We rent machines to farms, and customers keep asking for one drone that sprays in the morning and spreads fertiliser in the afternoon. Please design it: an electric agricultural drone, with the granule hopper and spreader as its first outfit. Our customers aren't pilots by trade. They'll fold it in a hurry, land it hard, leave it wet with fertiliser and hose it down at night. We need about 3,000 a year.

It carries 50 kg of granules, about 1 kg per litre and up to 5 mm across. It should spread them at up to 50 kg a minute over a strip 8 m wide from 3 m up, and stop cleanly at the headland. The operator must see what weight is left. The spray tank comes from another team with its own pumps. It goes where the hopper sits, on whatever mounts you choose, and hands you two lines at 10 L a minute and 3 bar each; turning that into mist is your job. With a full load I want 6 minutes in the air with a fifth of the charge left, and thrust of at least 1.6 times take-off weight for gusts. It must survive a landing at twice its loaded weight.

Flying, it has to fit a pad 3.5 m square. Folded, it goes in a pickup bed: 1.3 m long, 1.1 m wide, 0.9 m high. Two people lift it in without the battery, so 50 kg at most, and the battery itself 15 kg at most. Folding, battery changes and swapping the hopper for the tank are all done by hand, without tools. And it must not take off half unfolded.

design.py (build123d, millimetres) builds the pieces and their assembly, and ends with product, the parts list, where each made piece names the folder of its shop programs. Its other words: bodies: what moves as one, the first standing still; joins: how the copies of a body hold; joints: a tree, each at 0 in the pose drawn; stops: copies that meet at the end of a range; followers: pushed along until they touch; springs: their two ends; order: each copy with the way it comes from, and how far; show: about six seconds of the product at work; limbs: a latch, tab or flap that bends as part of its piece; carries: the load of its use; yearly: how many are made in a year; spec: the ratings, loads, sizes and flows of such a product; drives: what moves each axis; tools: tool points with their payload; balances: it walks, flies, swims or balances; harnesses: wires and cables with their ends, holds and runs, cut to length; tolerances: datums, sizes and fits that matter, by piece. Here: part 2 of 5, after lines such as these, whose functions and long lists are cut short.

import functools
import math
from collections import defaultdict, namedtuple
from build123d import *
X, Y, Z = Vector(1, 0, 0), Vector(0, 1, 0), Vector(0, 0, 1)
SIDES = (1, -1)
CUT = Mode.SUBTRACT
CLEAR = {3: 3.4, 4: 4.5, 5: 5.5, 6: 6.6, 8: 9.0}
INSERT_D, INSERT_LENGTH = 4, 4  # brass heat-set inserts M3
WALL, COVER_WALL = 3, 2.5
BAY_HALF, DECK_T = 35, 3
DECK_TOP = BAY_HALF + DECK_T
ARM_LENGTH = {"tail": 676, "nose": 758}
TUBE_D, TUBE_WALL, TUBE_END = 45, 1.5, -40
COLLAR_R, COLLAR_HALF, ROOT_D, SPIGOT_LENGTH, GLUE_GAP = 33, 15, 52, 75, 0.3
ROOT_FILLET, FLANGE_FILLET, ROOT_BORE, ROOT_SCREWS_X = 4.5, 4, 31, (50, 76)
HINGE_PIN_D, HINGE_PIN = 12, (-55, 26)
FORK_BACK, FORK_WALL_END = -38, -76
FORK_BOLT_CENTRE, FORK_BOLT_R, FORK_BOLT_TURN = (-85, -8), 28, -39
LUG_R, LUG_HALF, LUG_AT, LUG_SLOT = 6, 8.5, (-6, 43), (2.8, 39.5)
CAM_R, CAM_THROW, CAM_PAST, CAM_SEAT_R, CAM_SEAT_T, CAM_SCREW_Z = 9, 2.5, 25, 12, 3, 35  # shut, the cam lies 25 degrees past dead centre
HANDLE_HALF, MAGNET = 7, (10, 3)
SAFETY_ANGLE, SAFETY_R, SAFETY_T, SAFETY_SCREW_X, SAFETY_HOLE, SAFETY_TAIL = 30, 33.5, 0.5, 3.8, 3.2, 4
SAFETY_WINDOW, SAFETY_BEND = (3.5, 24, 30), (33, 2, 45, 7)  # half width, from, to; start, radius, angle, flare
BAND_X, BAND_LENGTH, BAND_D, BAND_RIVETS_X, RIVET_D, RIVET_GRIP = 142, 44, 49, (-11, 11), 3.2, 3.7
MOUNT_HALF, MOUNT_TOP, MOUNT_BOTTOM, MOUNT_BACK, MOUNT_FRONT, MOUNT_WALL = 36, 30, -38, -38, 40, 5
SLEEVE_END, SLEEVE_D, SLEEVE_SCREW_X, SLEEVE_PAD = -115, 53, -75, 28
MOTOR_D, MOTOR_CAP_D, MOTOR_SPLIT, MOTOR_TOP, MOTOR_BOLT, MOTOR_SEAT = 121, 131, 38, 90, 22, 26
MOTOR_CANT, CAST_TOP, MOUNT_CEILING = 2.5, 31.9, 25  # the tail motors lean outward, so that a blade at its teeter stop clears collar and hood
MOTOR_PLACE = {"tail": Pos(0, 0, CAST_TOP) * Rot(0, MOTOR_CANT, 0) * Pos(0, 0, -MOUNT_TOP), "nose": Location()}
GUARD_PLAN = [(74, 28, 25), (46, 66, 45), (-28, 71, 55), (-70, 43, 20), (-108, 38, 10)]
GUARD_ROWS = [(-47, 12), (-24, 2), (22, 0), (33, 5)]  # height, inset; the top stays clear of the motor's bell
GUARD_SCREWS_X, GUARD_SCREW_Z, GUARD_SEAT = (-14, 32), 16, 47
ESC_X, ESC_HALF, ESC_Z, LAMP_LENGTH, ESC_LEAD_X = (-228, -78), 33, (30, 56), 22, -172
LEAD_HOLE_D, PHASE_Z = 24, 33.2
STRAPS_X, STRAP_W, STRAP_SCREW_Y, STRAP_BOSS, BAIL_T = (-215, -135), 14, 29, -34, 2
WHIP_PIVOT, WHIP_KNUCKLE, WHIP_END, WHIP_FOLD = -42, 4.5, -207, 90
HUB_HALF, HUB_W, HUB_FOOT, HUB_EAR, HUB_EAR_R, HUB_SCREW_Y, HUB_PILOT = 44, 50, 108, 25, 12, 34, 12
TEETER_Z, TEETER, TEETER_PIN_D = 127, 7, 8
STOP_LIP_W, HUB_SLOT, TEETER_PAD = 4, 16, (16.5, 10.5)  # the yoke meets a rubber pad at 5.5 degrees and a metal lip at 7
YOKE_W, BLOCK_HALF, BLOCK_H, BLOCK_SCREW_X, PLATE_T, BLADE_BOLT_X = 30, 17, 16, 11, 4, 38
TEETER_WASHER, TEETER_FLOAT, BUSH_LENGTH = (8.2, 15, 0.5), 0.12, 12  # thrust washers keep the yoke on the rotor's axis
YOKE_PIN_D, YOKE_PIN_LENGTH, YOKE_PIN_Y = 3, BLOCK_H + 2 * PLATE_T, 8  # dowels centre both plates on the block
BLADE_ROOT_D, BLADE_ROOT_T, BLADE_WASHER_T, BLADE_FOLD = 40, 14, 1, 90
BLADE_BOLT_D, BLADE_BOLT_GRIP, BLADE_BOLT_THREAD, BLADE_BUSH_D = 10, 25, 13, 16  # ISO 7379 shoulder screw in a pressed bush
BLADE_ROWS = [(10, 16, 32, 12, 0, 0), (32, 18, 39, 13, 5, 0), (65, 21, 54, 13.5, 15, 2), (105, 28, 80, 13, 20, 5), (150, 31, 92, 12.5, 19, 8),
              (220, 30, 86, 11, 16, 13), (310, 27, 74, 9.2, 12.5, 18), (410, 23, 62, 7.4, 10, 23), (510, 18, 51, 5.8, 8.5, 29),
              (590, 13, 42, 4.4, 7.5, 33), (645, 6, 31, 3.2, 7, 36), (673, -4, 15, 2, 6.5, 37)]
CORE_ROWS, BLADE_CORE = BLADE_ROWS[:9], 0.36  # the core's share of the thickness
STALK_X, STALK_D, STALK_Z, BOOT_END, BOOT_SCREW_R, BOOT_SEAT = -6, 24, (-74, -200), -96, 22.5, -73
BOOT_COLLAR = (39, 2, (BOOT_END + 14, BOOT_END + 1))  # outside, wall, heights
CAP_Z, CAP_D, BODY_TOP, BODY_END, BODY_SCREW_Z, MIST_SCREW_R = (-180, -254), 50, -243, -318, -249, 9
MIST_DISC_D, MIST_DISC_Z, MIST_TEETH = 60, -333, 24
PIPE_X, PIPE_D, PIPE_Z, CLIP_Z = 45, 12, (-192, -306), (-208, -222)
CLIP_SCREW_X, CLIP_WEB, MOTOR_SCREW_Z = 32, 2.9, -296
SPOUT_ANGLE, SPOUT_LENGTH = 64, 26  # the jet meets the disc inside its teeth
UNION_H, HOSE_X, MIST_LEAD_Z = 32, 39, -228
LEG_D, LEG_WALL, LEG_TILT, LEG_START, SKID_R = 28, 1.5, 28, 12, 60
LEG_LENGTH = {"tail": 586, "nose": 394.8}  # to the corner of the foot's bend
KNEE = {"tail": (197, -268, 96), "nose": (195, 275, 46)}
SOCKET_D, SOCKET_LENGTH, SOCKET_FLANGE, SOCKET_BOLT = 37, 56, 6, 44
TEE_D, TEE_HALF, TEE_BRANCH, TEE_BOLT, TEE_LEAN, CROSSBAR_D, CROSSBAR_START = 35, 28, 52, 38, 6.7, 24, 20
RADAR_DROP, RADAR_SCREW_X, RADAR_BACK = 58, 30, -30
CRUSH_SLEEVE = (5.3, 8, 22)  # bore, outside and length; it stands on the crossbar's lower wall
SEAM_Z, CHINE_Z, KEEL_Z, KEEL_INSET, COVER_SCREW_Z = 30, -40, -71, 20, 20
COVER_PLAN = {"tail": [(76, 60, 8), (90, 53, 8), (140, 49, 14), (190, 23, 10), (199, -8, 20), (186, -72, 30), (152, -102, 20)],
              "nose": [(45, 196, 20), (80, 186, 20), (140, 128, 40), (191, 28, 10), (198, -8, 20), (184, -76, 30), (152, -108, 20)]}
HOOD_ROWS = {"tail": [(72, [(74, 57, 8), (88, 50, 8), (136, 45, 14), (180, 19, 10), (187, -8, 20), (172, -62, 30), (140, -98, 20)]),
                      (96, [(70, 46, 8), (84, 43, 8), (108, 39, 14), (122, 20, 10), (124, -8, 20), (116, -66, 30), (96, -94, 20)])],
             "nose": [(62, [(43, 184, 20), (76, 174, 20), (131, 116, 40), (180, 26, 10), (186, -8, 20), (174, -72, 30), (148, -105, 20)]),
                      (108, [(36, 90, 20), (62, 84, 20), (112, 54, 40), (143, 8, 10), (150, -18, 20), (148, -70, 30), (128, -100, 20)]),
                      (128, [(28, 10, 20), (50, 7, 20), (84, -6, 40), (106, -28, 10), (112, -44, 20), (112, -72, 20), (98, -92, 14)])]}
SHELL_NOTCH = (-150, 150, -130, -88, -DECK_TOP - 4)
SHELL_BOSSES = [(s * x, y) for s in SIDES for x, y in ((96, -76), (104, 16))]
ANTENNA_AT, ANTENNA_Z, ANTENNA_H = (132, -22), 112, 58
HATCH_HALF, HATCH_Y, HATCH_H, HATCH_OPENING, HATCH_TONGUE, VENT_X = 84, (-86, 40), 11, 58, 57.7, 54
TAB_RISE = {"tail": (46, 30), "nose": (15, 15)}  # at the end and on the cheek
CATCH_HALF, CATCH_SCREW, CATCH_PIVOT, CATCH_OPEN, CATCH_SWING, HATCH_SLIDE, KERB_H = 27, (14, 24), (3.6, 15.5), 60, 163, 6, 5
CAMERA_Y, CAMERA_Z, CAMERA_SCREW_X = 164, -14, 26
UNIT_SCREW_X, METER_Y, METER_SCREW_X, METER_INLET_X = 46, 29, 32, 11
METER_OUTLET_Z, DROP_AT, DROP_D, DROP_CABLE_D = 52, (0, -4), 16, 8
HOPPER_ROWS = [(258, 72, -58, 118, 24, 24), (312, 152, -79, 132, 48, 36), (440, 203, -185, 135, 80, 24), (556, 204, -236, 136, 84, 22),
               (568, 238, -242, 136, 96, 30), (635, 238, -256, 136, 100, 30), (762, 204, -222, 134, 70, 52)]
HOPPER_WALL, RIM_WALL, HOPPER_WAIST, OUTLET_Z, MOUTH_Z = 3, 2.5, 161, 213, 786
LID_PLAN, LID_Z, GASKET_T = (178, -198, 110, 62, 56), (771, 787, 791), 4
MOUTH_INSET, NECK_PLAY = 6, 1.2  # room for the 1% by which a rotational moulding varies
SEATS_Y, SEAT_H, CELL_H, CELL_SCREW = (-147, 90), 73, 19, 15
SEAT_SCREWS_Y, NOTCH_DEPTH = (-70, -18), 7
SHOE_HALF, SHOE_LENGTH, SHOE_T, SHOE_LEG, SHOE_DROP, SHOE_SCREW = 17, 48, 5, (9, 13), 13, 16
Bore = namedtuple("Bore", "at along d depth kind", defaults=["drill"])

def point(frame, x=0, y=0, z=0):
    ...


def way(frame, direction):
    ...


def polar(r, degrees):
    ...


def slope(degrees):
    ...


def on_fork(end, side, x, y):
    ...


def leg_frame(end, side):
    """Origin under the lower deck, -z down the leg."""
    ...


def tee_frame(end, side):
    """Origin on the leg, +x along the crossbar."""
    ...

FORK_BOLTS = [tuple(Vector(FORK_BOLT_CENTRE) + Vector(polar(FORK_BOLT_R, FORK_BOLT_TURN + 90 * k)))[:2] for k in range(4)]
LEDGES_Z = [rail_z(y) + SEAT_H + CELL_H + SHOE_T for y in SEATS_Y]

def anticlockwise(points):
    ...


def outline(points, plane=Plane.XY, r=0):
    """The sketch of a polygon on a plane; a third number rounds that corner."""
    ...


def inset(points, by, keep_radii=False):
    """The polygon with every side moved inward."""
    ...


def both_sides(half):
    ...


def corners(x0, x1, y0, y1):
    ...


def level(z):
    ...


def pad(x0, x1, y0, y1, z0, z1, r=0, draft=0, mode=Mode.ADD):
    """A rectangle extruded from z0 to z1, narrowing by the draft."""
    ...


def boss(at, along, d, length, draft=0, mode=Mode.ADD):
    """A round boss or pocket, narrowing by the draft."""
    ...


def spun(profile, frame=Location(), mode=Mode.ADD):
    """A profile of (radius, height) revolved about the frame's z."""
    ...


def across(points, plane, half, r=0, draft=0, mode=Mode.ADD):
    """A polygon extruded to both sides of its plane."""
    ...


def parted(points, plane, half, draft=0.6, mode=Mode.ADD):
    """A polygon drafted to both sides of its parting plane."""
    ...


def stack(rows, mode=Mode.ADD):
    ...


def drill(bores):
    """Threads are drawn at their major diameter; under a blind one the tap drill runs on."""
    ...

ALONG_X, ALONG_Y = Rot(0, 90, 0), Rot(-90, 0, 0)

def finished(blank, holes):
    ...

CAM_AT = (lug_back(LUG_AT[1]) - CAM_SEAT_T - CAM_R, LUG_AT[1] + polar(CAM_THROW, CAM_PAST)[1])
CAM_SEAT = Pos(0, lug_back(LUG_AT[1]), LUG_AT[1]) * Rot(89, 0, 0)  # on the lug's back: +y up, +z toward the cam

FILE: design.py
def make_cam_seat():
    """A hollow wear pad, slotted for the bolt"""
    hollow, screw, (half, floor) = point(CAM_SEAT.inverse(), 0, CAM_AT[0] + CAM_R - CAM_SEAT_R, CAM_AT[1]), CAM_SCREW_Z - LUG_AT[1], LUG_SLOT
    with BuildPart() as seat:
        pad(-LUG_HALF, LUG_HALF, screw - 3.2, LUG_R, 0, CAM_SEAT_T, r=1, draft=1)
        pad(0.2 - LUG_HALF, LUG_HALF - 0.2, screw + 3.6, LUG_R - 0.2, 0, CAM_SEAT_T + 1.2, r=1, draft=1)
        boss(hollow - X * 10, X, 2 * CAM_SEAT_R, 20, mode=CUT)
        pad(-half, half, floor - LUG_AT[1], 10, 0, 6, r=1, draft=-1, mode=CUT)
        boss((0, screw, 0), Z, CLEAR[3], CAM_SEAT_T, mode=CUT)
    return seat.part


def make_safety_catch():
    """A leaf spring whose window drops over the lever's nose; a thumb on its flared end frees the lever"""
    (half, near, far), (length, r, angle, flare) = SAFETY_WINDOW, SAFETY_BEND
    centre = Pos(0, length, SAFETY_T + r)
    section = lambda turn: outline(corners(-HANDLE_HALF, HANDLE_HALF, -r - SAFETY_T, -r), Plane(centre * Rot(turn, 0, 0) * Location(Plane.XZ)))
    with BuildPart() as catch:
        pad(-HANDLE_HALF, HANDLE_HALF, -SAFETY_TAIL, length, 0, SAFETY_T)
        revolve(section(0), Axis(centre.position, X), angle)
        extrude(section(angle), -flare)
        pad(-half, half, near, far, 0, SAFETY_T, r=0.5, mode=CUT)
        drill([Bore((s * SAFETY_SCREW_X, 0, 0), Z, SAFETY_HOLE, SAFETY_T) for s in SIDES])
    return catch.part


Pin = namedtuple("Pin", "d grip thread washer")
PINS = {"Hinge pin": Pin(HINGE_PIN_D, 2 * BAY_HALF, 6, 1.6), "Teeter pin": Pin(TEETER_PIN_D, 2 * HUB_EAR, 5, 1)}
PIN_RIM, PIN_HEAD_H, PIN_PLAY = 2, 2.5, 0.03


def pin_thread(pin):
    return Bore((0, 0, -pin.grip), Z, pin.thread, 11, "blind tap")


def make_sleeve_pin(pin):
    r, head, end = (pin.d - PIN_PLAY) / 2, pin.d / 2 + PIN_RIM, -pin.grip
    with BuildPart() as sleeve:
        spun([(0, end), (r - 0.3, end), (r, end + 0.6), (r, 0), (head, 0), (head, PIN_HEAD_H), (0, PIN_HEAD_H)])
        drill([pin_thread(pin)])
    return sleeve.part


def root_screws(end):
    s = 1 if end == "tail" else -1
    return [Bore((x, s * TUBE_D / 2, 0), -Y * s, 5.1, 3) for x in ROOT_SCREWS_X]


def tube_holes(end):
    r, length = TUBE_D / 2, ARM_LENGTH[end]
    holes = [Bore((length + ESC_LEAD_X, 0, r), -Z, LEAD_HOLE_D, 8), *[Bore((length + SLEEVE_SCREW_X, s * r, 0), -Y * s, 5.2, 3) for s in SIDES]]
    holes += root_screws(end)
    if end == "tail":
        holes += [Bore((length + STRAPS_X[0], 0, -r), Z, 9, 3)]
        holes += [Bore((BAND_X + x, s * r, 0), -Y * s, RIVET_D, 2) for x in BAND_RIVETS_X for s in SIDES]
    return holes


def make_arm_tube(end):
    with BuildPart() as tube:
        with BuildSketch(Plane.YZ.offset(COLLAR_HALF)):
            Circle(TUBE_D / 2)
            Circle(TUBE_D / 2 - TUBE_WALL, mode=CUT)
        extrude(amount=ARM_LENGTH[end] + TUBE_END - COLLAR_HALF)
        drill(tube_holes(end))
    return tube.part


BAND_HOLES = [Bore((x, BAND_D / 2, 0), -Y, RIVET_D, 3) for x in BAND_RIVETS_X]


def make_wear_band():
    with BuildPart() as band:
        with BuildSketch(Plane.YZ):
            Circle(BAND_D / 2)
            Circle(TUBE_D / 2 + 0.1, mode=CUT)
        extrude(amount=BAND_LENGTH / 2, both=True)
        drill(BAND_HOLES)
    return band.part


# Landing gear

SOCKET_FACE = Rot(0, LEG_TILT, 0)
SOCKET_HOLES = [*[Bore(point(SOCKET_FACE, *polar(FORK_BOLT_R, 90 * k)), way(SOCKET_FACE, -Z), CLEAR[6], SOCKET_FLANGE) for k in (1, 2, 3)],
                Bore((0, SOCKET_D / 2, -SOCKET_BOLT), -Y, CLEAR[4], SOCKET_D)]
SOCKET_BORE = Bore((0, 0, -SOCKET_LENGTH), Z, LEG_D + 0.25, SOCKET_LENGTH - LEG_START, "flat")


def socket_casting():
    reach = FORK_BOLT_R + 10
    plan = [(21.5, -14, 8), (21.5, 14, 8), (1, reach + 1, 7), (-reach - 4, 0, 7), (1, -reach - 1, 7)]
    under = Pos(0, 0, -SOCKET_FLANGE / math.cos(math.radians(LEG_TILT))) * SOCKET_FACE
    with BuildPart() as socket:
        boss((0, 0, 12), -Z, SOCKET_D, SOCKET_LENGTH + 12, draft=0.6)
        split(bisect_by=Plane(SOCKET_FACE), keep=Keep.BOTTOM)
        loft([outline(plan, Plane(SOCKET_FACE)), outline(inset(plan, 0.3), Plane(under))], ruled=True)
        spun([(0, -SOCKET_LENGTH), (LEG_D / 2 - 0.2, -SOCKET_LENGTH), (LEG_D / 2 - 0.9, -LEG_START - 0.4), (11.5, -LEG_START - 0.4), (11, 12), (0, 12)], mode=CUT)
    return socket.part


def make_leg_socket():
    return finished(socket_casting(), [SOCKET_BORE, *SOCKET_HOLES])


def skid_legs(hand):
    return [("tail", -hand), ("nose", hand)]


def skid_path(hand):
    rear, front = ([point(leg_frame(end, side), z=-LEG_START), point(leg_frame(end, side), z=-LEG_LENGTH[end]), Vector(hand * KNEE[end][0], *KNEE[end][1:])]
                   for end, side in skid_legs(hand))
    return rear + front[::-1]


def skid_holes(hand):
    frames = [f for leg in skid_legs(hand) for f in (leg_frame(*leg) * Pos(0, 0, -SOCKET_BOLT), tee_frame(*leg))]
    return [Bore(point(f, y=LEG_D / 2), way(f, -Y), CLEAR[4], LEG_D) for f in frames]


def swept_tube(path, d, wall, radius):
    with BuildPart() as tube:
        with BuildLine():
            FilletPolyline(*path, radius=radius)
        with BuildSketch(Plane(path[0], z_dir=path[1] - path[0])):
            Circle(d / 2)
            Circle(d / 2 - wall, mode=CUT)
        sweep()
    return tube.part


def make_skid(hand):
    return finished(swept_tube(skid_path(hand), LEG_D, LEG_WALL, SKID_R), skid_holes(hand))


TEE_LEG = Rot(0, TEE_LEAN, 0)
TEE_SEAT, TEE_GAP, TEE_EAR_T = TEE_D / 2 + 0.5, 0.8, 2.9
TEE_EARS = [point(TEE_LEG, 21.5, 0, z) for z in (23.5, -20)]


def tee_seats():
    """The leg's seat is waisted, as tail and nose legs lean two degrees apart."""
    r, half = LEG_D / 2, TEE_HALF + 0.2
    with BuildPart() as seats:
        spun([(0, -half), (r + 0.6, -half), (r, 0), (r + 0.6, half), (0, half)], TEE_LEG * Rot(0, 0, 180))
        boss((0, 0, 0), X, CROSSBAR_D, TEE_BRANCH)
    return seats.part


def make_tee_shell(hand):
    """One of two halves that the bolts draw onto the leg and the crossbar."""
    ends = [point(TEE_LEG, x, 0, z) for x, z in ((20, TEE_HALF), (-20, TEE_HALF), (-20, -TEE_HALF), (20, -TEE_HALF))]
    with BuildPart() as tee:
        boss(point(TEE_LEG, z=-40), way(TEE_LEG, Z), TEE_D, 80)
        boss((0, 0, 0), X, CROSSBAR_D + 7, TEE_BRANCH + 1)
        for x in (0, TEE_BOLT):
            boss((x, 0, 0), Y * hand, 11.5, TEE_SEAT, draft=2)
        for p in TEE_EARS:
            extrude(outline(corners(p.X - 9, p.X + 4.5, p.Z - 4, p.Z + 4), Plane.XZ, 3.5), -hand * TEE_EAR_T, taper=2)
        plan = [*[(p.X, p.Z) for p in ends], (TEE_BRANCH, -20), (TEE_BRANCH, 20)]
        extrude(outline(plan, Plane.XZ.offset(-hand * TEE_GAP / 2)), -hand * 20, taper=1, mode=Mode.INTERSECT)
        add(tee_seats(), mode=CUT)
        drill([Bore((x, 0, 0), Y * hand, CLEAR[4], TEE_SEAT) for x in (0, TEE_BOLT)] + [Bore(p, Y * hand, CLEAR[3], TEE_EAR_T) for p in TEE_EARS])
    return tee.part


def crossbar_half(end):
    return abs(tee_frame(end, 1).position.X) - CROSSBAR_START


def crossbar_holes(end):
    along, x = way(tee_frame(end, 1), Y), crossbar_half(end) + CROSSBAR_START - TEE_BOLT
    holes = [Bore(X * s * x - along * CROSSBAR_D / 2, along, CLEAR[4], CROSSBAR_D) for s in SIDES]
    walls = ((1, CRUSH_SLEEVE[1] + 0.2), (-1, CLEAR[5])) if end == "nose" else ()
    return holes + [Bore((s * RADAR_SCREW_X, 0, up * CROSSBAR_D / 2), -Z * up, d, 4) for s in SIDES for up, d in walls]


def make_crossbar(end):
    with BuildPart() as bar:
        with BuildSketch(Plane.YZ):
            Circle(CROSSBAR_D / 2)
            Circle(CROSSBAR_D / 2 - LEG_WALL, mode=CUT)
        extrude(amount=crossbar_half(end), both=True)
        drill(crossbar_holes(end))
    return bar.part


def make_radar_bracket():
    plan = [(*p, 16) for p in corners(-52, 52, -52, 52)]
    with BuildPart() as bracket:
        stack([(-RADAR_DROP, inset(plan, 9)), (12 - RADAR_DROP, inset(plan, 1.5)), (-3, plan)])
        stack([(WALL - RADAR_DROP, inset(plan, 10.7)), (13 - RADAR_DROP, inset(plan, 4.5)), (-3, inset(plan, WALL))], CUT)
        for s in SIDES:  # columns that bear the screws' pull
            boss((s * RADAR_SCREW_X, 0, 1 - RADAR_DROP), Z, 12, RADAR_DROP - 8, draft=0.6)
            boss((s * RADAR_SCREW_X, 0, -RADAR_DROP), Z, CLEAR[5], RADAR_DROP, draft=-0.6, mode=CUT)
        boss((-60, 0, 0), X, CROSSBAR_D, 120, mode=CUT)
        boss((0, RADAR_BACK, -RADAR_DROP), Z, 20, WALL, mode=CUT)
    return bracket.part


# Motor pods

MOUNT_BORE = Bore((SLEEVE_END, 0, 0), X, TUBE_D + GLUE_GAP, TUBE_END - SLEEVE_END, "bore")
MOTOR_BOLTS = [(sx * MOTOR_BOLT, sy * MOTOR_BOLT) for sx in SIDES for sy in SIDES]
BOOT_SCREWS = [polar(BOOT_SCREW_R, 90 * k) for k in range(4)]
MOUNT_TOP_HOLES = [Bore((*p, MOUNT_TOP), -Z, CLEAR[6], 6) for p in MOTOR_BOLTS]
MOUNT_SEATS = [Bore((*p, MOUNT_BOTTOM), Z, 11, MOTOR_SEAT - MOUNT_BOTTOM, "flat") for p in MOTOR_BOLTS]
MOUNT_STALK_HOLES = [*[Bore((STALK_X + x, y, MOUNT_BOTTOM), Z, 3, 6, "tap") for x, y in BOOT_SCREWS], Bore((STALK_X, 0, MOUNT_BOTTOM), Z, 20, 6),
                     Bore((HOSE_X - 3, 0, MOUNT_BOTTOM), Z, 16, 7, "flat")]
CANTED = way(MOTOR_PLACE["tail"], Z)
MOUNT_SUNK_HOLES = [Bore(point(MOTOR_PLACE["tail"], x, y, 23.5 + x * slope(MOTOR_CANT + 0.7)), CANTED, CLEAR[6], 8, "sunk") for x, y in MOTOR_BOLTS]
MOUNT_KEY_HOLES = [Bore(point(MOTOR_PLACE["tail"], *p, MOUNT_BOTTOM - 4), CANTED, 14, 10) for p in MOTOR_BOLTS]
MOUNT_SIDE_HOLES = [*[Bore((x, s * MOUNT_HALF, GUARD_SCREW_Z), -Y * s, 4, 6, "tap") for x in GUARD_SCREWS_X for s in SIDES],
                    *[Bore((SLEEVE_SCREW_X, s * (SLEEVE_PAD + 0.1), 0), -Y * s, 5, 6, "tap") for s in SIDES]]


def mount_casting():
    back, length = Plane.YZ.offset(MOUNT_BACK), MOUNT_FRONT - MOUNT_BACK
    with BuildPart() as mount:
        extrude(outline(corners(-MOUNT_HALF, MOUNT_HALF, MOUNT_BOTTOM - 1.1, CAST_TOP + 1.8), back, 6), length, taper=0.6)
        split(bisect_by=Plane(MOTOR_PLACE["tail"]).offset(MOUNT_TOP), keep=Keep.BOTTOM)
        boss((MOUNT_BACK, 0, 0), -X, SLEEVE_D, MOUNT_BACK - SLEEVE_END, draft=0.6)
        extrude(outline(corners(-SLEEVE_PAD - 0.35, SLEEVE_PAD + 0.35, -7, 7), back, 1.5), SLEEVE_SCREW_X - 8 - MOUNT_BACK, taper=0.6)
        room = corners(MOUNT_WALL - MOUNT_HALF, MOUNT_HALF - MOUNT_WALL, MOUNT_BOTTOM + MOUNT_WALL, MOUNT_CEILING)
        extrude(outline(room, back.offset(4), 2), length, taper=-0.7, mode=CUT)
        spun([(0, SLEEVE_END), (TUBE_D / 2 - 0.2, SLEEVE_END), (TUBE_D / 2 - 1.1, TUBE_END - 0.4), (19.5, TUBE_END - 0.4), (19.3, MOUNT_BACK + 4), (0, MOUNT_BACK + 4)], ALONG_X, CUT)
    return mount.part


def make_motor_mount(end):
    """One casting: the tail's keeps its sloping face and takes the atomizer, the nose's is milled level."""
    with BuildPart() as mount:
        add(mount_casting())
        pad(SLEEVE_END - 1, MOUNT_FRONT + 1, -40, 40, MOUNT_BOTTOM, MOUNT_TOP if end == "nose" else MOTOR_TOP, mode=Mode.INTERSECT)
        drill([MOUNT_BORE, *MOUNT_SIDE_HOLES])
        drill(MOUNT_TOP_HOLES + MOUNT_SEATS if end == "nose" else MOUNT_STALK_HOLES + MOUNT_KEY_HOLES + MOUNT_SUNK_HOLES)
    return mount.part


def guard_room():
    """What the mount, the motor and the hose take out of the foam."""
    with BuildPart() as room:
        pad(MOUNT_BACK - 1, 52, -MOUNT_HALF, MOUNT_HALF, MOUNT_BOTTOM, 40, r=3, draft=-0.6)
        boss((0, 0, MOUNT_TOP - 2), Z, MOTOR_D - 3, 12, draft=-3)
        across([(-31.5, 40), (-30.5, -27, 26), (30.5, -27, 26), (31.5, 40)], Plane.YZ.offset(-75), 40)
    return room.part


def make_pod_guard():
    plan = [*GUARD_PLAN, *[(x, -y, r) for x, y, r in GUARD_PLAN[::-1]]]
    with BuildPart() as guard:
        stack([(z, inset(plan, by)) for z, by in GUARD_ROWS])
        for s in SIDES:  # the long facet on each flank
            across([(s * 73, 12), (s * 54, -8, 30), (s * 39, -50), (s * 90, -50)], Plane.YZ, 120, mode=CUT)
        across([(-120, -34), (-50, -35, 8), (-36, -49), (-120, -49)], Plane.XZ, 80, mode=CUT)
        add(guard_room(), mode=CUT)
        boss((STALK_X, 0, -48), Z, 63, 11, draft=1, mode=CUT)
        boss((HOSE_X, 0, -48), Z, PIPE_D + 0.5, 11, draft=1, mode=CUT)
        dimple = [(-19, -48, 0), (19, -48, 0), (17, 12, 13), (-17, 12, 13)]
        extrude(outline(dimple, Plane.YZ.offset(GUARD_PLAN[0][0] - 3).rotated((0, 10, 0))), 15, mode=CUT)
        for x in GUARD_SCREWS_X:
            for s in SIDES:
                boss((x, s * GUARD_SEAT, GUARD_SCREW_Z), Y * s, 9.5, 30, draft=-1, mode=CUT)
                boss((x, s * GUARD_SEAT, GUARD_SCREW_Z), -Y * s, 4.8, 12, draft=1, mode=CUT)
    return guard.part


def make_motor_stator():
    with BuildPart() as stator:
        spun([(0, MOUNT_TOP), (50, MOUNT_TOP), (52, MOTOR_SPLIT - 1), (20, MOTOR_SPLIT - 1), (20, 42), (54, 42), (54, 72), (7.5, 72), (7.5, 34), (0, 34)])
        with BuildSketch(level(42)):
            with PolarLocations(44.5, 24):
                Rectangle(21, 2.5)
        extrude(amount=30, mode=CUT)
        for p in MOTOR_BOLTS:
            boss((*p, MOUNT_TOP), Z, 12, 15)
        drill([Bore((*p, MOUNT_TOP), Z, 6, 14) for p in MOTOR_BOLTS])
    return stator.part


def make_motor_bell():
    r, cap = MOTOR_D / 2, MOTOR_CAP_D / 2
    with BuildPart() as bell:
        spun([(0, 35), (7.47, 35), (7.47, 72), (12, 72), (12, 75), (55, 75), (55, MOTOR_SPLIT), (r, MOTOR_SPLIT), (r, 80), (cap, 80), (cap, 82),
              (HUB_HALF + 1, MOTOR_TOP), (HUB_PILOT / 2 - 0.02, MOTOR_TOP), (HUB_PILOT / 2 - 0.02, MOTOR_TOP + 4), (0, MOTOR_TOP + 4)])
        with BuildSketch(level(76.5)):  # cooling slots under the rain cap
            with PolarLocations(r, 20):
                Rectangle(12, 12)
        extrude(amount=3.5, mode=CUT)
        drill([Bore((0, s * HUB_SCREW_Y, MOTOR_TOP), -Z, 8, 14) for s in SIDES])
    return bell.part


SADDLE_FOOT = -0.7  # the screws close the last 0.3 to the strap's ears as they clamp the tube
STRAP_SCREWS = [(x, s * STRAP_SCREW_Y) for x in STRAPS_X for s in SIDES]
BAIL_SCREWS = [(STRAPS_X[0], s * 20) for s in SIDES]
ESC_THREADS = [Bore((*p, ESC_Z[0]), Z, 3, 8) for p in STRAP_SCREWS] + [Bore((*p, ESC_Z[1]), -Z, 3, 6) for p in BAIL_SCREWS]


def make_speed_controller():
    (x0, x1), (z0, z1) = ESC_X, ESC_Z
    with BuildPart() as esc:
        extrude(outline([(x0, -ESC_HALF), (x1 - 34, -ESC_HALF), (x1 - 28, -27), (x1, -27), (x1, 27), (x1 - 28, 27), (x1 - 34, ESC_HALF), (x0, ESC_HALF)], level(z0)), z1 - z0)
        chamfer(esc.edges().group_by(Axis.Z)[-1].filter_by(lambda e: e.center().X > x0 + 1), 3)
        with BuildSketch(level(z1)):  # cooling fins
            with Locations((x1 - 50, 0)), GridLocations(6, 0, 15, 1):
                Rectangle(3, 2 * ESC_HALF)
        extrude(amount=-11, mode=CUT)
        drill(ESC_THREADS)
    return esc.part


BAIL_HOLES = [Bore((0, y, ESC_Z[1] + BAIL_T), -Z, CLEAR[3], BAIL_T) for _, y in BAIL_SCREWS]


def bail_moulding():
    """A band over the controller, with an eye for the strap that ties the folded blades."""
    half, (foot, top), t = ESC_HALF + 0.1, ESC_Z, BAIL_T
    under = [(8, top + 4), (11, top), (half - 3, top), (half, top - 3), (half, foot + 1)]
    over = [(half + t, foot + 1), (half + t, top - 2.2), (half - 2.2, top + t), (12, top + t), (9, top + 4 + t)]
    with BuildPart() as bail:
        parted(both_sides(under + over), Plane.YZ, 6)
    return bail.part


def make_controller_bail():
    return finished(bail_moulding(), BAIL_HOLES)


def make_arm_lamp():
    with BuildPart() as lamp:
        pad(ESC_X[0] - LAMP_LENGTH, ESC_X[0], -ESC_HALF, ESC_HALF, *ESC_Z)
        chamfer(lamp.edges().group_by(Axis.X)[0], 5)
    return lamp.part


def make_controller_saddle():
    top = ESC_Z[0]
    with BuildPart() as saddle:
        pad(ESC_X[0] - LAMP_LENGTH + 2, SLEEVE_END - 4, -ESC_HALF - 1, ESC_HALF + 1, top, top - 9, r=5, draft=2)
        pad(ESC_X[0] - LAMP_LENGTH + 4.5, SLEEVE_END - 6.5, 1.5 - ESC_HALF, ESC_HALF - 1.5, top - WALL, top - 10, r=3, draft=-2, mode=CUT)
        for x in STRAPS_X:
            pad(x - 1.8, x + 1.8, -STRAP_SCREW_Y, STRAP_SCREW_Y, top - 1, 3, draft=1)
        for s in SIDES:  # skirts beside the lead hole
            stack([(z, corners(ESC_LEAD_X - half, ESC_LEAD_X + half, s * (ESC_HALF - 0.25) - t, s * (ESC_HALF - 0.25) + t)) for z, half, t in ((top - 8, 30, 0.9), (top - 19, 25, 0.7))])
        for p in STRAP_SCREWS:
            boss((*p, top - 1), -Z, 9, top - 1 - SADDLE_FOOT, draft=1)
            boss((*p, top), -Z, 4.2, top - SADDLE_FOOT, draft=0.6, mode=CUT)
        boss((ESC_X[0] - 30, 0, 0), X, TUBE_D, 160, mode=CUT)
        boss((ESC_LEAD_X, 0, top - 1), -Z, LEAD_HOLE_D, 11, draft=0.6)  # enters the tube and lines the lead hole
        boss((ESC_LEAD_X, 0, top), -Z, LEAD_HOLE_D - 3, 12, draft=0.6, mode=CUT)
    return saddle.part


STRAP_THREAD = [Bore((0, 0, STRAP_BOSS), Z, 6, 12, "tap")]
STRAP_EAR = (-1, -5)


def strap_moulding():
    with BuildPart() as strap:
        boss((-STRAP_W, 0, 0), X, TUBE_D + 2 * WALL, 2 * STRAP_W)
        pad(-STRAP_W, STRAP_W, -40, 40, *STRAP_EAR)
        pad(-STRAP_W / 2, STRAP_W / 2, -ESC_HALF - 1, ESC_HALF + 1, STRAP_EAR[0], -30, r=4, draft=1, mode=Mode.INTERSECT)
        boss((0, 0, -TUBE_D / 2), -Z, 12.5, -STRAP_BOSS - TUBE_D / 2, draft=1)
        boss((-STRAP_W, 0, 0), X, TUBE_D, 2 * STRAP_W, mode=CUT)
        boss((0, 0, STRAP_BOSS), Z, 4.8, 13, draft=0.5, mode=CUT)
        drill([Bore((0, s * STRAP_SCREW_Y, 0), -Z, CLEAR[3], 6) for s in SIDES])
    return strap.part


def make_controller_strap():
    return finished(strap_moulding(), STRAP_THREAD)


def make_whip_base():
    r = WHIP_KNUCKLE
    with BuildPart() as base:
        spun([(0, -19), (3, -19), (3, STRAP_BOSS), (7, STRAP_BOSS), (7, WHIP_PIVOT + r), (0, WHIP_PIVOT + r)])
        for s in SIDES:
            across([(-r, WHIP_PIVOT + r), (-r, WHIP_PIVOT - r, 4), (r, WHIP_PIVOT - r, 4), (r, WHIP_PIVOT + r)], Plane.XZ.offset(3.6 * s), 1.6)
        boss((0, -3, WHIP_PIVOT), Y, 3, 6)
    return base.part


def make_whip_antenna():
    """It lies back along the arm for transport."""
    r, z = WHIP_KNUCKLE - 0.02, WHIP_PIVOT
    with BuildPart() as whip:
        spun([(0, z - 7.5), (5.5, z - 7.5), (5.5, -75), (4.8, -77), (3.8, WHIP_END + 2), (0, WHIP_END)])
        across([(-r, z + r, r), (-r, z - 8), (r, z - 8), (r, z + r)], Plane.XZ, 2)
        boss((0, -3, z), Y, 3.05, 6, mode=CUT)
    return whip.part


# Rotors

def tipped_yoke_z(x):
    """The underside of the yoke at its stop."""
    return TEETER_Z - (BLOCK_H / 2 + PLATE_T) / math.cos(math.radians(TEETER)) - x * slope(TEETER)


STOP_LIP = [(x, tipped_yoke_z(x), 0) for x in (HUB_W / 2, HUB_W / 2 - STOP_LIP_W)]
HUB_FLOOR = round(STOP_LIP[1][1] + 0.2, 1)
HUB_SECTION = both_sides([(HUB_W / 2, MOTOR_TOP, 0.5), *STOP_LIP, (STOP_LIP[1][0], HUB_FOOT, 0), (HUB_EAR_R, HUB_FOOT, 0), (HUB_EAR_R, TEETER_Z + HUB_EAR_R, HUB_EAR_R - 0.5)])
HUB_GAP = YOKE_W / 2 + 0.25
HUB_HOLES = [Bore((0, 0, HUB_FOOT), -Z, HUB_PILOT, HUB_FOOT - MOTOR_TOP, "ream"), *[Bore((0, s * HUB_SCREW_Y, HUB_FOOT), -Z, CLEAR[8], HUB_FOOT - MOTOR_TOP) for s in SIDES]]
HUB_PIN_HOLE = [Bore((0, HUB_EAR, TEETER_Z), -Y, TEETER_PIN_D, 2 * HUB_EAR, "ream")]


def make_hub_base():
    with BuildPart() as hub:
        across(HUB_SECTION, Plane.XZ, HUB_HALF + 1)
        boss((0, 0, MOTOR_TOP), Z, 2 * HUB_HALF, 60, mode=Mode.INTERSECT)
        for y0, y1, floor in ((-HUB_HALF, -HUB_EAR, HUB_FOOT), (HUB_EAR, HUB_HALF, HUB_FOOT), (-HUB_GAP, HUB_GAP, HUB_FLOOR), (-HUB_SLOT / 2, HUB_SLOT / 2, HUB_FOOT)):
            pad(-HUB_W, HUB_W, y0, y1, floor, 150, mode=CUT)
        drill(HUB_HOLES + HUB_PIN_HOLE)
    return hub.part


BUSH_D = 10
BLOCK_W = 2 * (HUB_GAP - TEETER_WASHER[2]) - TEETER_FLOAT
YOKE_PINS = [(s * BLOCK_SCREW_X, -s * YOKE_PIN_Y) for s in SIDES]
BLOCK_HOLES = [Bore((0, BLOCK_W / 2, 0), -Y, BUSH_D, BLOCK_W, "ream"), *[Bore((s * BLOCK_SCREW_X, 0, BLOCK_H / 2), -Z, 5, BLOCK_H, "tap") for s in SIDES],
               *[Bore((*p, BLOCK_H / 2), -Z, YOKE_PIN_D - 0.02, BLOCK_H, "ream") for p in YOKE_PINS]]


def make_teeter_block():
    with BuildPart() as block:
        Box(2 * BLOCK_HALF, BLOCK_W, BLOCK_H)
        drill(BLOCK_HOLES)
    return block.part


PLATE_HOLES = [*[Bore((s * BLADE_BOLT_X, 0, PLATE_T), -Z, BLADE_BOLT_D, PLATE_T, "ream") for s in SIDES],
               *[Bore((*p, PLATE_T), -Z, YOKE_PIN_D + 0.02, PLATE_T, "ream") for p in YOKE_PINS]]


def make_blade_plate():
    with BuildPart() as plate:
        with BuildSketch():
            SlotCenterToCenter(2 * BLADE_BOLT_X, YOKE_W - 1)
            with GridLocations(2 * BLOCK_SCREW_X, 0, 2, 1):
                Circle(CLEAR[5] / 2, mode=CUT)
        extrude(amount=PLATE_T)
        drill(PLATE_HOLES)
    return plate.part


def blade_point(row, hand, along, up):
    """A point of a blade's section: along the chord from the leading edge as a fraction, and above it in mm."""
    x, lead, chord, _, angle, rise = row
    return point(Pos(x, 0, rise) * Rot(hand * angle, 0, 0), 0, hand * (lead - along * chord), up)


def aerofoil(row, s, core):
    """The poles of a section's upper or lower face: cambered, with a blunt trailing edge and its mass well forward, against flutter."""
    chord, thick, angle = row[2:5]
    camber = 0.06 * chord * min(angle / 6, 1)
    if core:
        nose, thick = 3 / chord, BLADE_CORE * thick
        return [(nose, 0.12 * camber), (nose, 0.12 * camber + 0.6 * s * thick), (0.26, 0.8 * camber + 0.7 * s * thick), (0.5 + 0.06 * thick, 0.28 * camber + 0.7 * s)]
    return [(0, 0), (0, 0.6 * s * thick), (0.2, camber + 0.7 * s * thick), (1, 0.5 * s)]


def blade_section(row, hand, core=False):
    upper, lower = (Edge.make_bezier(*[blade_point(row, hand, *p) for p in aerofoil(row, s, core)]) for s in SIDES)
    return Face(Wire([upper, Edge.make_line(upper @ 1, lower @ 1), lower]))


BLADE_EYE = [Bore((0, 0, -BLADE_ROOT_T), Z, BLADE_BUSH_D - 0.08, 2 * BLADE_ROOT_T)]


def blade_form(hand):
    """hand 1 turns anticlockwise seen from above."""
    r, h = BLADE_ROOT_D / 2, BLADE_ROOT_T / 2
    with BuildPart() as blade:
        loft([blade_section(row, hand) for row in BLADE_ROWS])
        spun([(0, -h), (r - 0.3, -h), (r, 0), (r - 0.3, h), (0, h)], Rot(0, 0, 180))
        drill(BLADE_EYE)
        pad(-r - 1, 0.4 - r, -6, 6, -h, h, mode=CUT)  # land for the gate
    return blade.part


def core_form(hand):
    """Its pips stand on the second mould's faces and centre it."""
    r, h = BLADE_ROOT_D / 2 - WALL, BLADE_CORE * BLADE_ROOT_T / 2
    with BuildPart() as core:
        loft([blade_section(row, hand, True) for row in CORE_ROWS], ruled=True)
        spun([(0, -h), (r - 0.1, -h), (r, 0), (r - 0.1, h), (0, h)], Rot(0, 0, 180))
        for row in CORE_ROWS[4::2]:
            for s in SIDES:
                boss(blade_point(row, hand, 0.3, 0.025 * row[2]) - Vector(6 + 3 * s, 0, 0.3), Z * s, 3, 9, draft=2)
    return core.part


def make_blade_core(hand):
    with BuildPart() as core:
        add(core_form(hand))
        add(blade_form(hand), mode=Mode.INTERSECT)
    return core.part


def make_blade(hand):
    with BuildPart() as blade:
        add(blade_form(hand))
        add(core_form(hand), mode=CUT)
    return blade.part


# Atomizers. Their liquid comes from the spray tank with its pumps, which takes the hopper's place

def radial_holes(r, z, d, depth, angles=(90, 270), kind="drill"):
    return [Bore((*polar(r, a), z), -Vector(polar(1, a)), d, depth, kind) for a in angles]


STALK_SCREWS_Z, BODY_ANGLES = (BOOT_END + 8, CAP_Z[0] - 5), (60, 180, 300)
BOOT_HOLES = radial_holes(BOOT_COLLAR[0] / 2, STALK_SCREWS_Z[0], CLEAR[3], 9)

STALK_HOLES = [h for z in STALK_SCREWS_Z for h in radial_holes(STALK_D / 2, z, 3, WALL + 0.5, kind="tap")]
CAP_HOLES = radial_holes(17.5, STALK_SCREWS_Z[1], CLEAR[3], 7) + [h for z in (BODY_SCREW_Z, sum(CLIP_Z) / 2) for h in radial_holes(CAP_D / 2, z, INSERT_D, 5.5, BODY_ANGLES)]
BODY_HOLES = radial_holes(CAP_D / 2 + 3, BODY_SCREW_Z, CLEAR[3], 4, BODY_ANGLES) + radial_holes(17.35, MOTOR_SCREW_Z, CLEAR[3], 4, BODY_ANGLES)
MIST_THREADS = [Bore((0, s * MIST_SCREW_R, BODY_END + WALL), Z, 3, 7) for s in SIDES] + radial_holes(14, MOTOR_SCREW_Z, 3, 5, BODY_ANGLES)
CLIP_HOLES = [*radial_holes(CAP_D / 2 + 2, sum(CLIP_Z) / 2, CLEAR[3], 3, BODY_ANGLES), Bore((CLIP_SCREW_X, CLIP_WEB, sum(CLIP_Z) / 2), -Y, CLEAR[3], 2 * CLIP_WEB)]


def boot_moulding():
    r = STALK_D / 2 + 0.05
    with BuildPart() as boot:
        spun([(30.5, MOUNT_BOTTOM), (30, -56, 12), (17.3, -76), (16.8, BOOT_END), (r + 0.2, BOOT_END), (r, STALK_Z[0]), (9, STALK_Z[0]), (9, -71), (16.8, -71),
              (26.2, -56.5), (27.6, -52), (28, MOUNT_BOTTOM)])
        for p in BOOT_SCREWS:
            spun([(0, BOOT_SEAT), (3.4, BOOT_SEAT), (3.5, -64), (3.2, MOUNT_BOTTOM), (0, MOUNT_BOTTOM)], Pos(*p))
            boss((*p, BOOT_SEAT), Z, CLEAR[3], MOUNT_BOTTOM - BOOT_SEAT, draft=-0.6, mode=CUT)
    return boot.part


def make_stalk_boot():
    return finished(boot_moulding(), BOOT_HOLES)


def upright_tube(d, wall, heights, holes=()):
    with BuildPart() as tube:
        with BuildSketch(level(heights[1])):
            Circle(d / 2)
            Circle(d / 2 - wall, mode=CUT)
        extrude(amount=heights[0] - heights[1])
        drill(holes)
    return tube.part


def make_boot_collar():
    return upright_tube(*BOOT_COLLAR, BOOT_HOLES)


def make_stalk():
    return upright_tube(STALK_D, WALL, STALK_Z, STALK_HOLES)


SPOUT = Pos(0, 0, PIPE_Z[1]) * Rot(0, SPOUT_ANGLE, 0)


def mitred_pipe(heights, z, s):
    """The mitre passes through the axis at z; the pipe lies above it for s = 1, below for -1."""
    with BuildPart() as pipe:
        add(upright_tube(PIPE_D, TUBE_WALL, heights))
        split(bisect_by=Plane(Pos(0, 0, z) * Rot(0, s * SPOUT_ANGLE / 2, 0)), keep=Keep.TOP if s > 0 else Keep.BOTTOM)
    return pipe.part


def make_feed_pipe():
    return mitred_pipe((PIPE_Z[0], PIPE_Z[1] - PIPE_D), PIPE_Z[1], 1)


def make_spout():
    return mitred_pipe((PIPE_D, -SPOUT_LENGTH), 0, -1)


def cap_moulding():
    (top, end), r, s = CAP_Z, CAP_D / 2, STALK_D / 2 + 0.05
    with BuildPart() as cap:
        spun([(s + 0.2, top), (16.8, top), (17, top - 9), (r - 0.8, top - 15, 4), (r, end), (r - 4.1, end), (r - 4.9, top - 17), (15, top - 13), (14.8, STALK_Z[1] - 2.5),
              (9, STALK_Z[1] - 2.5), (9, STALK_Z[1]), (s, STALK_Z[1])])
    return cap.part


def make_atomizer_cap():
    return finished(cap_moulding(), CAP_HOLES)


def atomizer_casting():
    """The motor's heat passes through its floor to the liquid and the downwash."""
    r, seat = CAP_D / 2, CAP_Z[1]
    with BuildPart() as body:
        spun([(r + 0.45, BODY_TOP), (r + 2.7, BODY_TOP), (r + 2.5, seat - 2), (r + 1, seat - 3.4), (17.5, seat - 6), (16.7, BODY_END + 1), (15.7, BODY_END), (3.5, BODY_END),
              (3.5, BODY_END + WALL), (14.1, BODY_END + WALL), (14.9, seat - 3), (r - 3, seat), (r + 0.3, seat)])
        drill([Bore((0, s * MIST_SCREW_R, BODY_END), Z, CLEAR[3], WALL) for s in SIDES])
    return body.part


def make_atomizer_body():
    return finished(atomizer_casting(), BODY_HOLES)


def make_atomizer_motor():
    floor = BODY_END + WALL
    with BuildPart() as motor:
        spun([(3, floor), (14, floor), (14, -252), (19, -252), (19, MIST_LEAD_Z), (0, MIST_LEAD_Z), (0, floor + 40), (3, floor + 40)])
        drill(MIST_THREADS)
    return motor.part


def flatted_shaft(d, z0, z1, flat_length, thread=0):
    """A motor's shaft from its free end z0 to z1, with a flat 0.5 deep on +x."""
    with BuildPart() as shaft:
        boss((0, 0, z0), Z, d - 0.03, z1 - z0)
        pad(d / 2 - 0.5, d, -d, d, z0, z0 + flat_length, mode=CUT)
        if thread:
            boss((0, 0, z0), Z, thread, 8, mode=CUT)
    return shaft.part


def make_atomizer_shaft():
    return flatted_shaft(6, MIST_DISC_Z + 2.5, BODY_END + WALL + 40, 9, 3)


def keyed_pocket(d, flat, z0, z1, flats=1):
    with BuildSketch(level(z0), mode=Mode.PRIVATE) as pocket:
        Circle(d / 2)
        with PolarLocations(flat + d / 2, flats):
            Rectangle(d, d, mode=CUT)
    extrude(pocket.sketch, z1 - z0, taper=-0.55, mode=CUT)


def make_atomizer_disc():
    r, z = MIST_DISC_D / 2, MIST_DISC_Z
    with BuildPart() as disc:
        spun([(0, z), (r - 6, z), (r, z + 3), (r, z + 5), (r - 6, z + 5), (r - 10, z + 2.5), (5.5, z + 2.5), (5.3, z + 10), (0, z + 10)])
        with BuildSketch(level(z + 5)):  # teeth that break the film into drops
            with PolarLocations(r - 2.8, MIST_TEETH):
                Rectangle(4.5, 2)
        extrude(amount=3)
        keyed_pocket(6.1, 2.55, z + 2.5, z + 10)
        boss((0, 0, z), Z, CLEAR[3], 3, mode=CUT)
    return disc.part


def clip_moulding():
    """Two rings on a slit web, which a screw draws shut."""
    top, end = CLIP_Z
    cap_r = lambda z: CAP_D / 2 - 0.8 * (z - CAP_Z[1]) / (CAP_Z[0] - 15 - CAP_Z[1])
    with BuildPart() as clip:
        boss((0, 0, end), Z, CAP_D + 3.5, top - end, draft=1)
        boss((PIPE_X, 0, end), Z, PIPE_D + 6, top - end, draft=1)
        pad(20, PIPE_X, -CLIP_WEB, CLIP_WEB, end, top, draft=1)
        spun([(0, end), (cap_r(end) + 0.05, end), (cap_r(top) + 0.05, top), (0, top)], mode=CUT)
        boss((PIPE_X, 0, top), -Z, PIPE_D, top - end, draft=-0.5, mode=CUT)
        pad(20, PIPE_X, -0.9, 0.9, end, top, draft=0.6, mode=CUT)
    return clip.part


def make_pipe_clip():
    return finished(clip_moulding(), CLIP_HOLES)


def make_hose_union():
    z, r = CLIP_Z[0], PIPE_D / 2
    with BuildPart() as union:
        spun([(r, z), (8, z), (8, z + 16), (9.5, z + 17), (9.5, z + UNION_H - 1), (8.5, z + UNION_H), (r, z + UNION_H), (r, PIPE_Z[0] + 2), (3.9, PIPE_Z[0] + 2), (3.9, PIPE_Z[0]), (r, PIPE_Z[0])])
    return union.part


# Covers

def cover_screw_frames(end):
    """On the shell's outside, +z into the wall: two at the end and one on each cheek."""
    plan, frames = COVER_PLAN[end], []
    a, b = Vector(plan[2][:2]), Vector(plan[3][:2])
    for s in SIDES:
        for at, inward in ((Vector(plan[0][0] - 10, plan[0][1]), -Y), (a + (b - a) * 0.6, (b - a).normalized().cross(Z))):
            frames.append(Location(Plane((s * at.X, at.Y, COVER_SCREW_Z), x_dir=Z, z_dir=(s * inward.X, inward.Y, 0))))
    return frames


def shell_opening(end):
    """The shell is open where the forks, legs and bulkhead stand."""
    outer, inner = on_fork(end, 1, 10, FORK_BACK - 3), on_fork(end, 1, -118, FORK_BACK - 3)
    with BuildPart() as opening:
        for s in SIDES:
            plan = [(s * x, y) for x, y in (outer, inner, (inner[0], -130), (outer[0], -130))]
            extrude(outline(plan, level(KEEL_Z - 1)), SEAM_Z - KEEL_Z + 2, taper=-0.6)
        pad(*SHELL_NOTCH, SEAM_Z + 1, draft=-1)
    return opening.part


def shell_moulding(end):
    plan, w = both_sides(COVER_PLAN[end]), COVER_WALL
    keel, chine = inset(plan, KEEL_INSET, True), inset(plan, 2, True)
    with BuildPart() as shell:
        stack([(KEEL_Z, keel), (CHINE_Z, chine), (SEAM_Z, plan)])
        stack([(KEEL_Z + w, inset(keel, 0.6 * w)), (CHINE_Z + 0.3 * w, inset(chine, w)), (SEAM_Z, inset(plan, w))], CUT)
        add(shell_opening(end), mode=CUT)
        for p in SHELL_BOSSES:
            boss((*p, -DECK_TOP), -Z, 11.5, -KEEL_Z - DECK_TOP - 1, draft=-1)
            boss((*p, -DECK_TOP - w), -Z, 7.5, -KEEL_Z - DECK_TOP, draft=-1, mode=CUT)
            boss((*p, -DECK_TOP), -Z, CLEAR[3], w, mode=CUT)
        holes = [(*DROP_AT, DROP_D)] + [(s * METER_INLET_X, METER_Y, 15) for s in SIDES if end == "tail"]
        drill([Bore((x, y, KEEL_Z), Z, d, w) for x, y, d in holes])
    return shell.part


def shell_holes(end):
    holes = [Bore(f.position, way(f, Z), CLEAR[3], 4) for f in cover_screw_frames(end)]
    return holes + [Bore((0, COVER_PLAN[end][0][1], CAMERA_Z), -Y, 22, 6)] * (end == "nose")


def make_shell(end):
    return finished(shell_moulding(end), shell_holes(end))


def hood_opening(end):
    """The hood's rim steps up onto the upper deck and over the forks."""
    outer, inner = on_fork(end, 1, 10, FORK_BACK - 3), on_fork(end, 1, -118, FORK_BACK - 3)
    with BuildPart() as opening:
        extrude(outline(both_sides([inner, outer, (outer[0], -130)]), level(SEAM_Z - 1)), DECK_TOP - SEAM_Z + 1, taper=3)
        for s in SIDES:
            boss((*on_fork(end, s, *FORK_BOLTS[1]), SEAM_Z), Z, 18, DECK_TOP + 4 - SEAM_Z, draft=3)
        if end == "nose":
            pad(-28, 28, -125, -95, SEAM_Z, DECK_TOP + 17, draft=3)
    return opening.part


ROOF_Z = HOOD_ROWS["tail"][-1][0]


def hood_moulding(end):
    w = COVER_WALL
    rows = [(z, both_sides(half)) for z, half in [(SEAM_Z, COVER_PLAN[end]), *HOOD_ROWS[end]]]
    inside = [(SEAM_Z, inset(rows[0][1], w)), *[(z - 0.6 * w, inset(p, 0.95 * w)) for z, p in rows[1:-1]], (rows[-1][0] - w, inset(rows[-1][1], 0.6 * w))]
    antennas = [(s * ANTENNA_AT[0], ANTENNA_AT[1]) for s in SIDES if end == "tail"]
    with BuildPart() as hood:
        stack(rows)
        for p in antennas:
            boss((*p, ANTENNA_Z), -Z, 39, 40, draft=-8)
        stack(inside, CUT)
        for p in antennas:
            boss((*p, ANTENNA_Z - w), -Z, 39.7 - 2 * w, 40, draft=-8, mode=CUT)
            boss((*p, ANTENNA_Z), -Z, 12.4, w, mode=CUT)
        add(hood_opening(end), mode=CUT)
        for f, rise in zip(cover_screw_frames(end), 2 * TAB_RISE[end]):  # tabs that reach down inside the shell
            tab = lambda up, near, far, half: outline(corners(-half, half, near, far), Plane(point(f, up), x_dir=way(f, Y), z_dir=Z))
            loft([tab(-6, 2.9, 6.8, 4.7), tab(SEAM_Z - COVER_SCREW_Z, 2.6, 7, 5)], ruled=True)
            loft([tab(SEAM_Z - COVER_SCREW_Z, 1.5, 7, 5), tab(SEAM_Z - COVER_SCREW_Z + rise, 5.6, 7.4, 5.5)], ruled=True)
        if end == "tail":
            pad(-HATCH_OPENING, HATCH_OPENING, HATCH_Y[0] - 0.3, HATCH_Y[1] - 14, ROOF_Z - w - 0.1, ROOF_Z, r=0.5, mode=CUT)
            x, front, rear = HATCH_OPENING + 0.3, HATCH_Y[0] + 9, HATCH_Y[1] - 13.7  # a kerb turns back what enters by the vents
            kerb = both_sides([(x, rear), (x, front), (x + 1.6, front), (x + 1.6, rear + 1.6)])
            stack([(ROOF_Z, kerb), (ROOF_Z + KERB_H, inset(kerb, 0.1))])
            y = COVER_PLAN[end][0][1]  # an apron laps the seam under the catch
            across([(y + u, SEAM_Z + z) for u, z in ((0.3, -5), (2, -5), (2.2, 0), (1.2, 10), (-1.5, 10), (-1.5, 0), (0.1, 0))], Plane.YZ, CATCH_HALF + 4)
    return hood.part


CATCH_FACE = Pos(0, COVER_PLAN["tail"][0][1], SEAM_Z) * Rot(math.degrees(math.atan2(3, 42)), 0, 0)


def hood_inserts(end):
    return [Bore(point(f, z=2), way(f, Z), INSERT_D, 6) for f in cover_screw_frames(end)]


def hood_holes(end):
    return hood_inserts(end) + [Bore(point(CATCH_FACE, s * CATCH_SCREW[0], 0, CATCH_SCREW[1]), way(CATCH_FACE, -Y), CLEAR[3], 4) for s in SIDES if end == "tail"]


def make_hood(end):
    return finished(hood_moulding(end), hood_holes(end))


def make_hatch():
    """Its tongue hooks under the roof at the front; the catch holds its rear edge."""
    (y0, y1), w = HATCH_Y, COVER_WALL
    plan = lambda side, end: [(*p, 5) for p in corners(side - HATCH_HALF, HATCH_HALF - side, y0 + end, y1 - end)]
    with BuildPart() as hatch:
        stack([(0, plan(0, 0)), (HATCH_H, plan(12, 1))])
        stack([(0, plan(3.6, w)), (HATCH_H - w, plan(12.9, w + 0.8))], CUT)
        across([(y0, 0), (y0 - 0.1, -w - 0.2), (y0 - 3, -w - 0.2), (y0 - 2.9, -w - 2.2), (y0 + w - 0.2, -w - 2.2), (y0 + w, 0)], Plane.YZ, HATCH_TONGUE)
        for s in SIDES:  # vents
            pad(s * VENT_X - 13, s * VENT_X + 13, y1 - 8, y1 + 2, 0, 6, draft=4, mode=CUT)
        pad(-CATCH_HALF - 1, CATCH_HALF + 1, y1 - 30, y1 + 4, HATCH_H, HATCH_H - 0.8, r=3, draft=5, mode=CUT)  # recess for the catch
    return hatch.part


CATCH_THREADS = [Bore((s * CATCH_SCREW[0], 0, CATCH_SCREW[1]), Y, 3, 4) for s in SIDES]


def make_catch_base():
    with BuildPart() as base:
        pad(-20, 20, 0, 4, CATCH_PIVOT[1] - 2.5, 32)
        boss((-CATCH_HALF, *CATCH_PIVOT), X, 3, 2 * CATCH_HALF)
        drill(CATCH_THREADS)
    return base.part


def make_catch_lever():
    top, on_face = ROOF_Z + HATCH_H - 0.8, lambda *points: [tuple(point(CATCH_FACE, 0, *p))[1:] for p in points]
    pivot, (y, z) = point(CATCH_FACE, -CATCH_HALF, *CATCH_PIVOT), CATCH_PIVOT
    with BuildPart() as lever:
        across([*on_face((2 * y - 0.5, z), (0.5, z), (0, 42)), (47, ROOF_Z + 0.3), (HATCH_Y[1] + 0.1, ROOF_Z + 0.3), (HATCH_Y[1] - 0.7, top), (32, top), (32, top + 3),
                (58, top + 3, 3), (62, top - 5, 2), (58, top - 14, 6), (64.5, 74, 6)], Plane.YZ, CATCH_HALF)
        boss(pivot, X, 2 * y - 0.6, 2 * CATCH_HALF)
        across(on_face((-1, 8), (9, 8), (9, z + 4), (4.3, z + 4), (4.3, 32.5), (-1, 32.5)), Plane.YZ, 20.1, mode=CUT)
        boss(pivot, X, 3.06, 2 * CATCH_HALF, mode=CUT)
    return lever.part


def make_stub_antenna():
    with BuildPart() as antenna:
        spun([(0, -12), (6, -12), (6, 0), (17.5, 0), (14.5, ANTENNA_H, 3), (0, ANTENNA_H)])
    return antenna.part


# Hopper

def octagon(half, rear, front, rear_cut, front_cut, r):
    return both_sides([(half - rear_cut, rear, r), (half, rear + rear_cut, r), (half, front - front_cut, r), (half - front_cut, front, r)])


NECK_PLAN = octagon(*HOPPER_ROWS[0][1:], 26)
MOUTH_PLAN = inset(octagon(*LID_PLAN, 60), MOUTH_INSET)
LID_ENDS = [Pos(0, LID_PLAN[1], 0) * Rot(0, 0, 180), Pos(0, LID_PLAN[2], 0)]


def rounded_rows(rows, r):
    """Each crease between two rows becomes a short curve."""
    rows = [(z, anticlockwise(plan)) for z, plan in rows]
    mix = lambda a, b, t: (a[0] + (b[0] - a[0]) * t, [tuple(u + (v - u) * t for u, v in zip(p, q)) for p, q in zip(a[1], b[1])])
    span = lambda a, b: max(math.dist((*p[:2], a[0]), (*q[:2], b[0])) for p, q in zip(a[1], b[1]))
    curved = [rows[0]]
    for a, b, c in zip(rows, rows[1:], rows[2:]):
        first, last = (mix(b, n, min(r / span(b, n), 0.4)) for n in (a, c))
        curved += [first, mix(b, mix(first, last, 0.5), 0.5), last]
    return curved + [rows[-1]]


@functools.cache
def hopper_body(past=0):
    """The outside; mouth and outlet run on by past, as they leave the mould."""
    rows = [(OUTLET_Z - past, inset(NECK_PLAN, (HOPPER_ROWS[0][0] - OUTLET_Z + past) * slope(1))), (HOPPER_ROWS[0][0], NECK_PLAN)]
    rows += [(z, octagon(*plan, 30)) for z, *plan in HOPPER_ROWS[1:]]
    rows += [(HOPPER_ROWS[-1][0] + 4, MOUTH_PLAN), (MOUTH_Z + past, inset(MOUTH_PLAN, (18 + past) * slope(2)))]
    return rounded_rows(rows, 10)


def hopper_relief(side, wall):
    """The flank is drawn in to pass between the rails; its two ledges carry the shoes, the front one in a notch."""
    (rear, front), y = LEDGES_Z, SEATS_Y[1]
    lip = front - NOTCH_DEPTH
    notch = [(y + u, z, 4) for u, z in both_sides([(SHOE_LENGTH / 2 + 7, lip), (SHOE_LENGTH / 2 + 2.5, front)])]
    steps = [(-300, 200, 0), (200, 200, 0), (200, lip, 0), *notch, (48, lip, 10), (38, 566, 10), (-72, 572, 8), (-86, rear, 8), (-300, rear, 0)]
    with BuildPart() as relief:
        extrude(outline(inset(steps, -wall), Plane.YZ.offset(side * (HOPPER_WAIST - wall))), side * 100)
        fillet(relief.faces().sort_by(Axis.X)[0 if side > 0 else -1].edges().filter_by(lambda e: e.center().Z > 480), 3 + wall)
    return relief.part
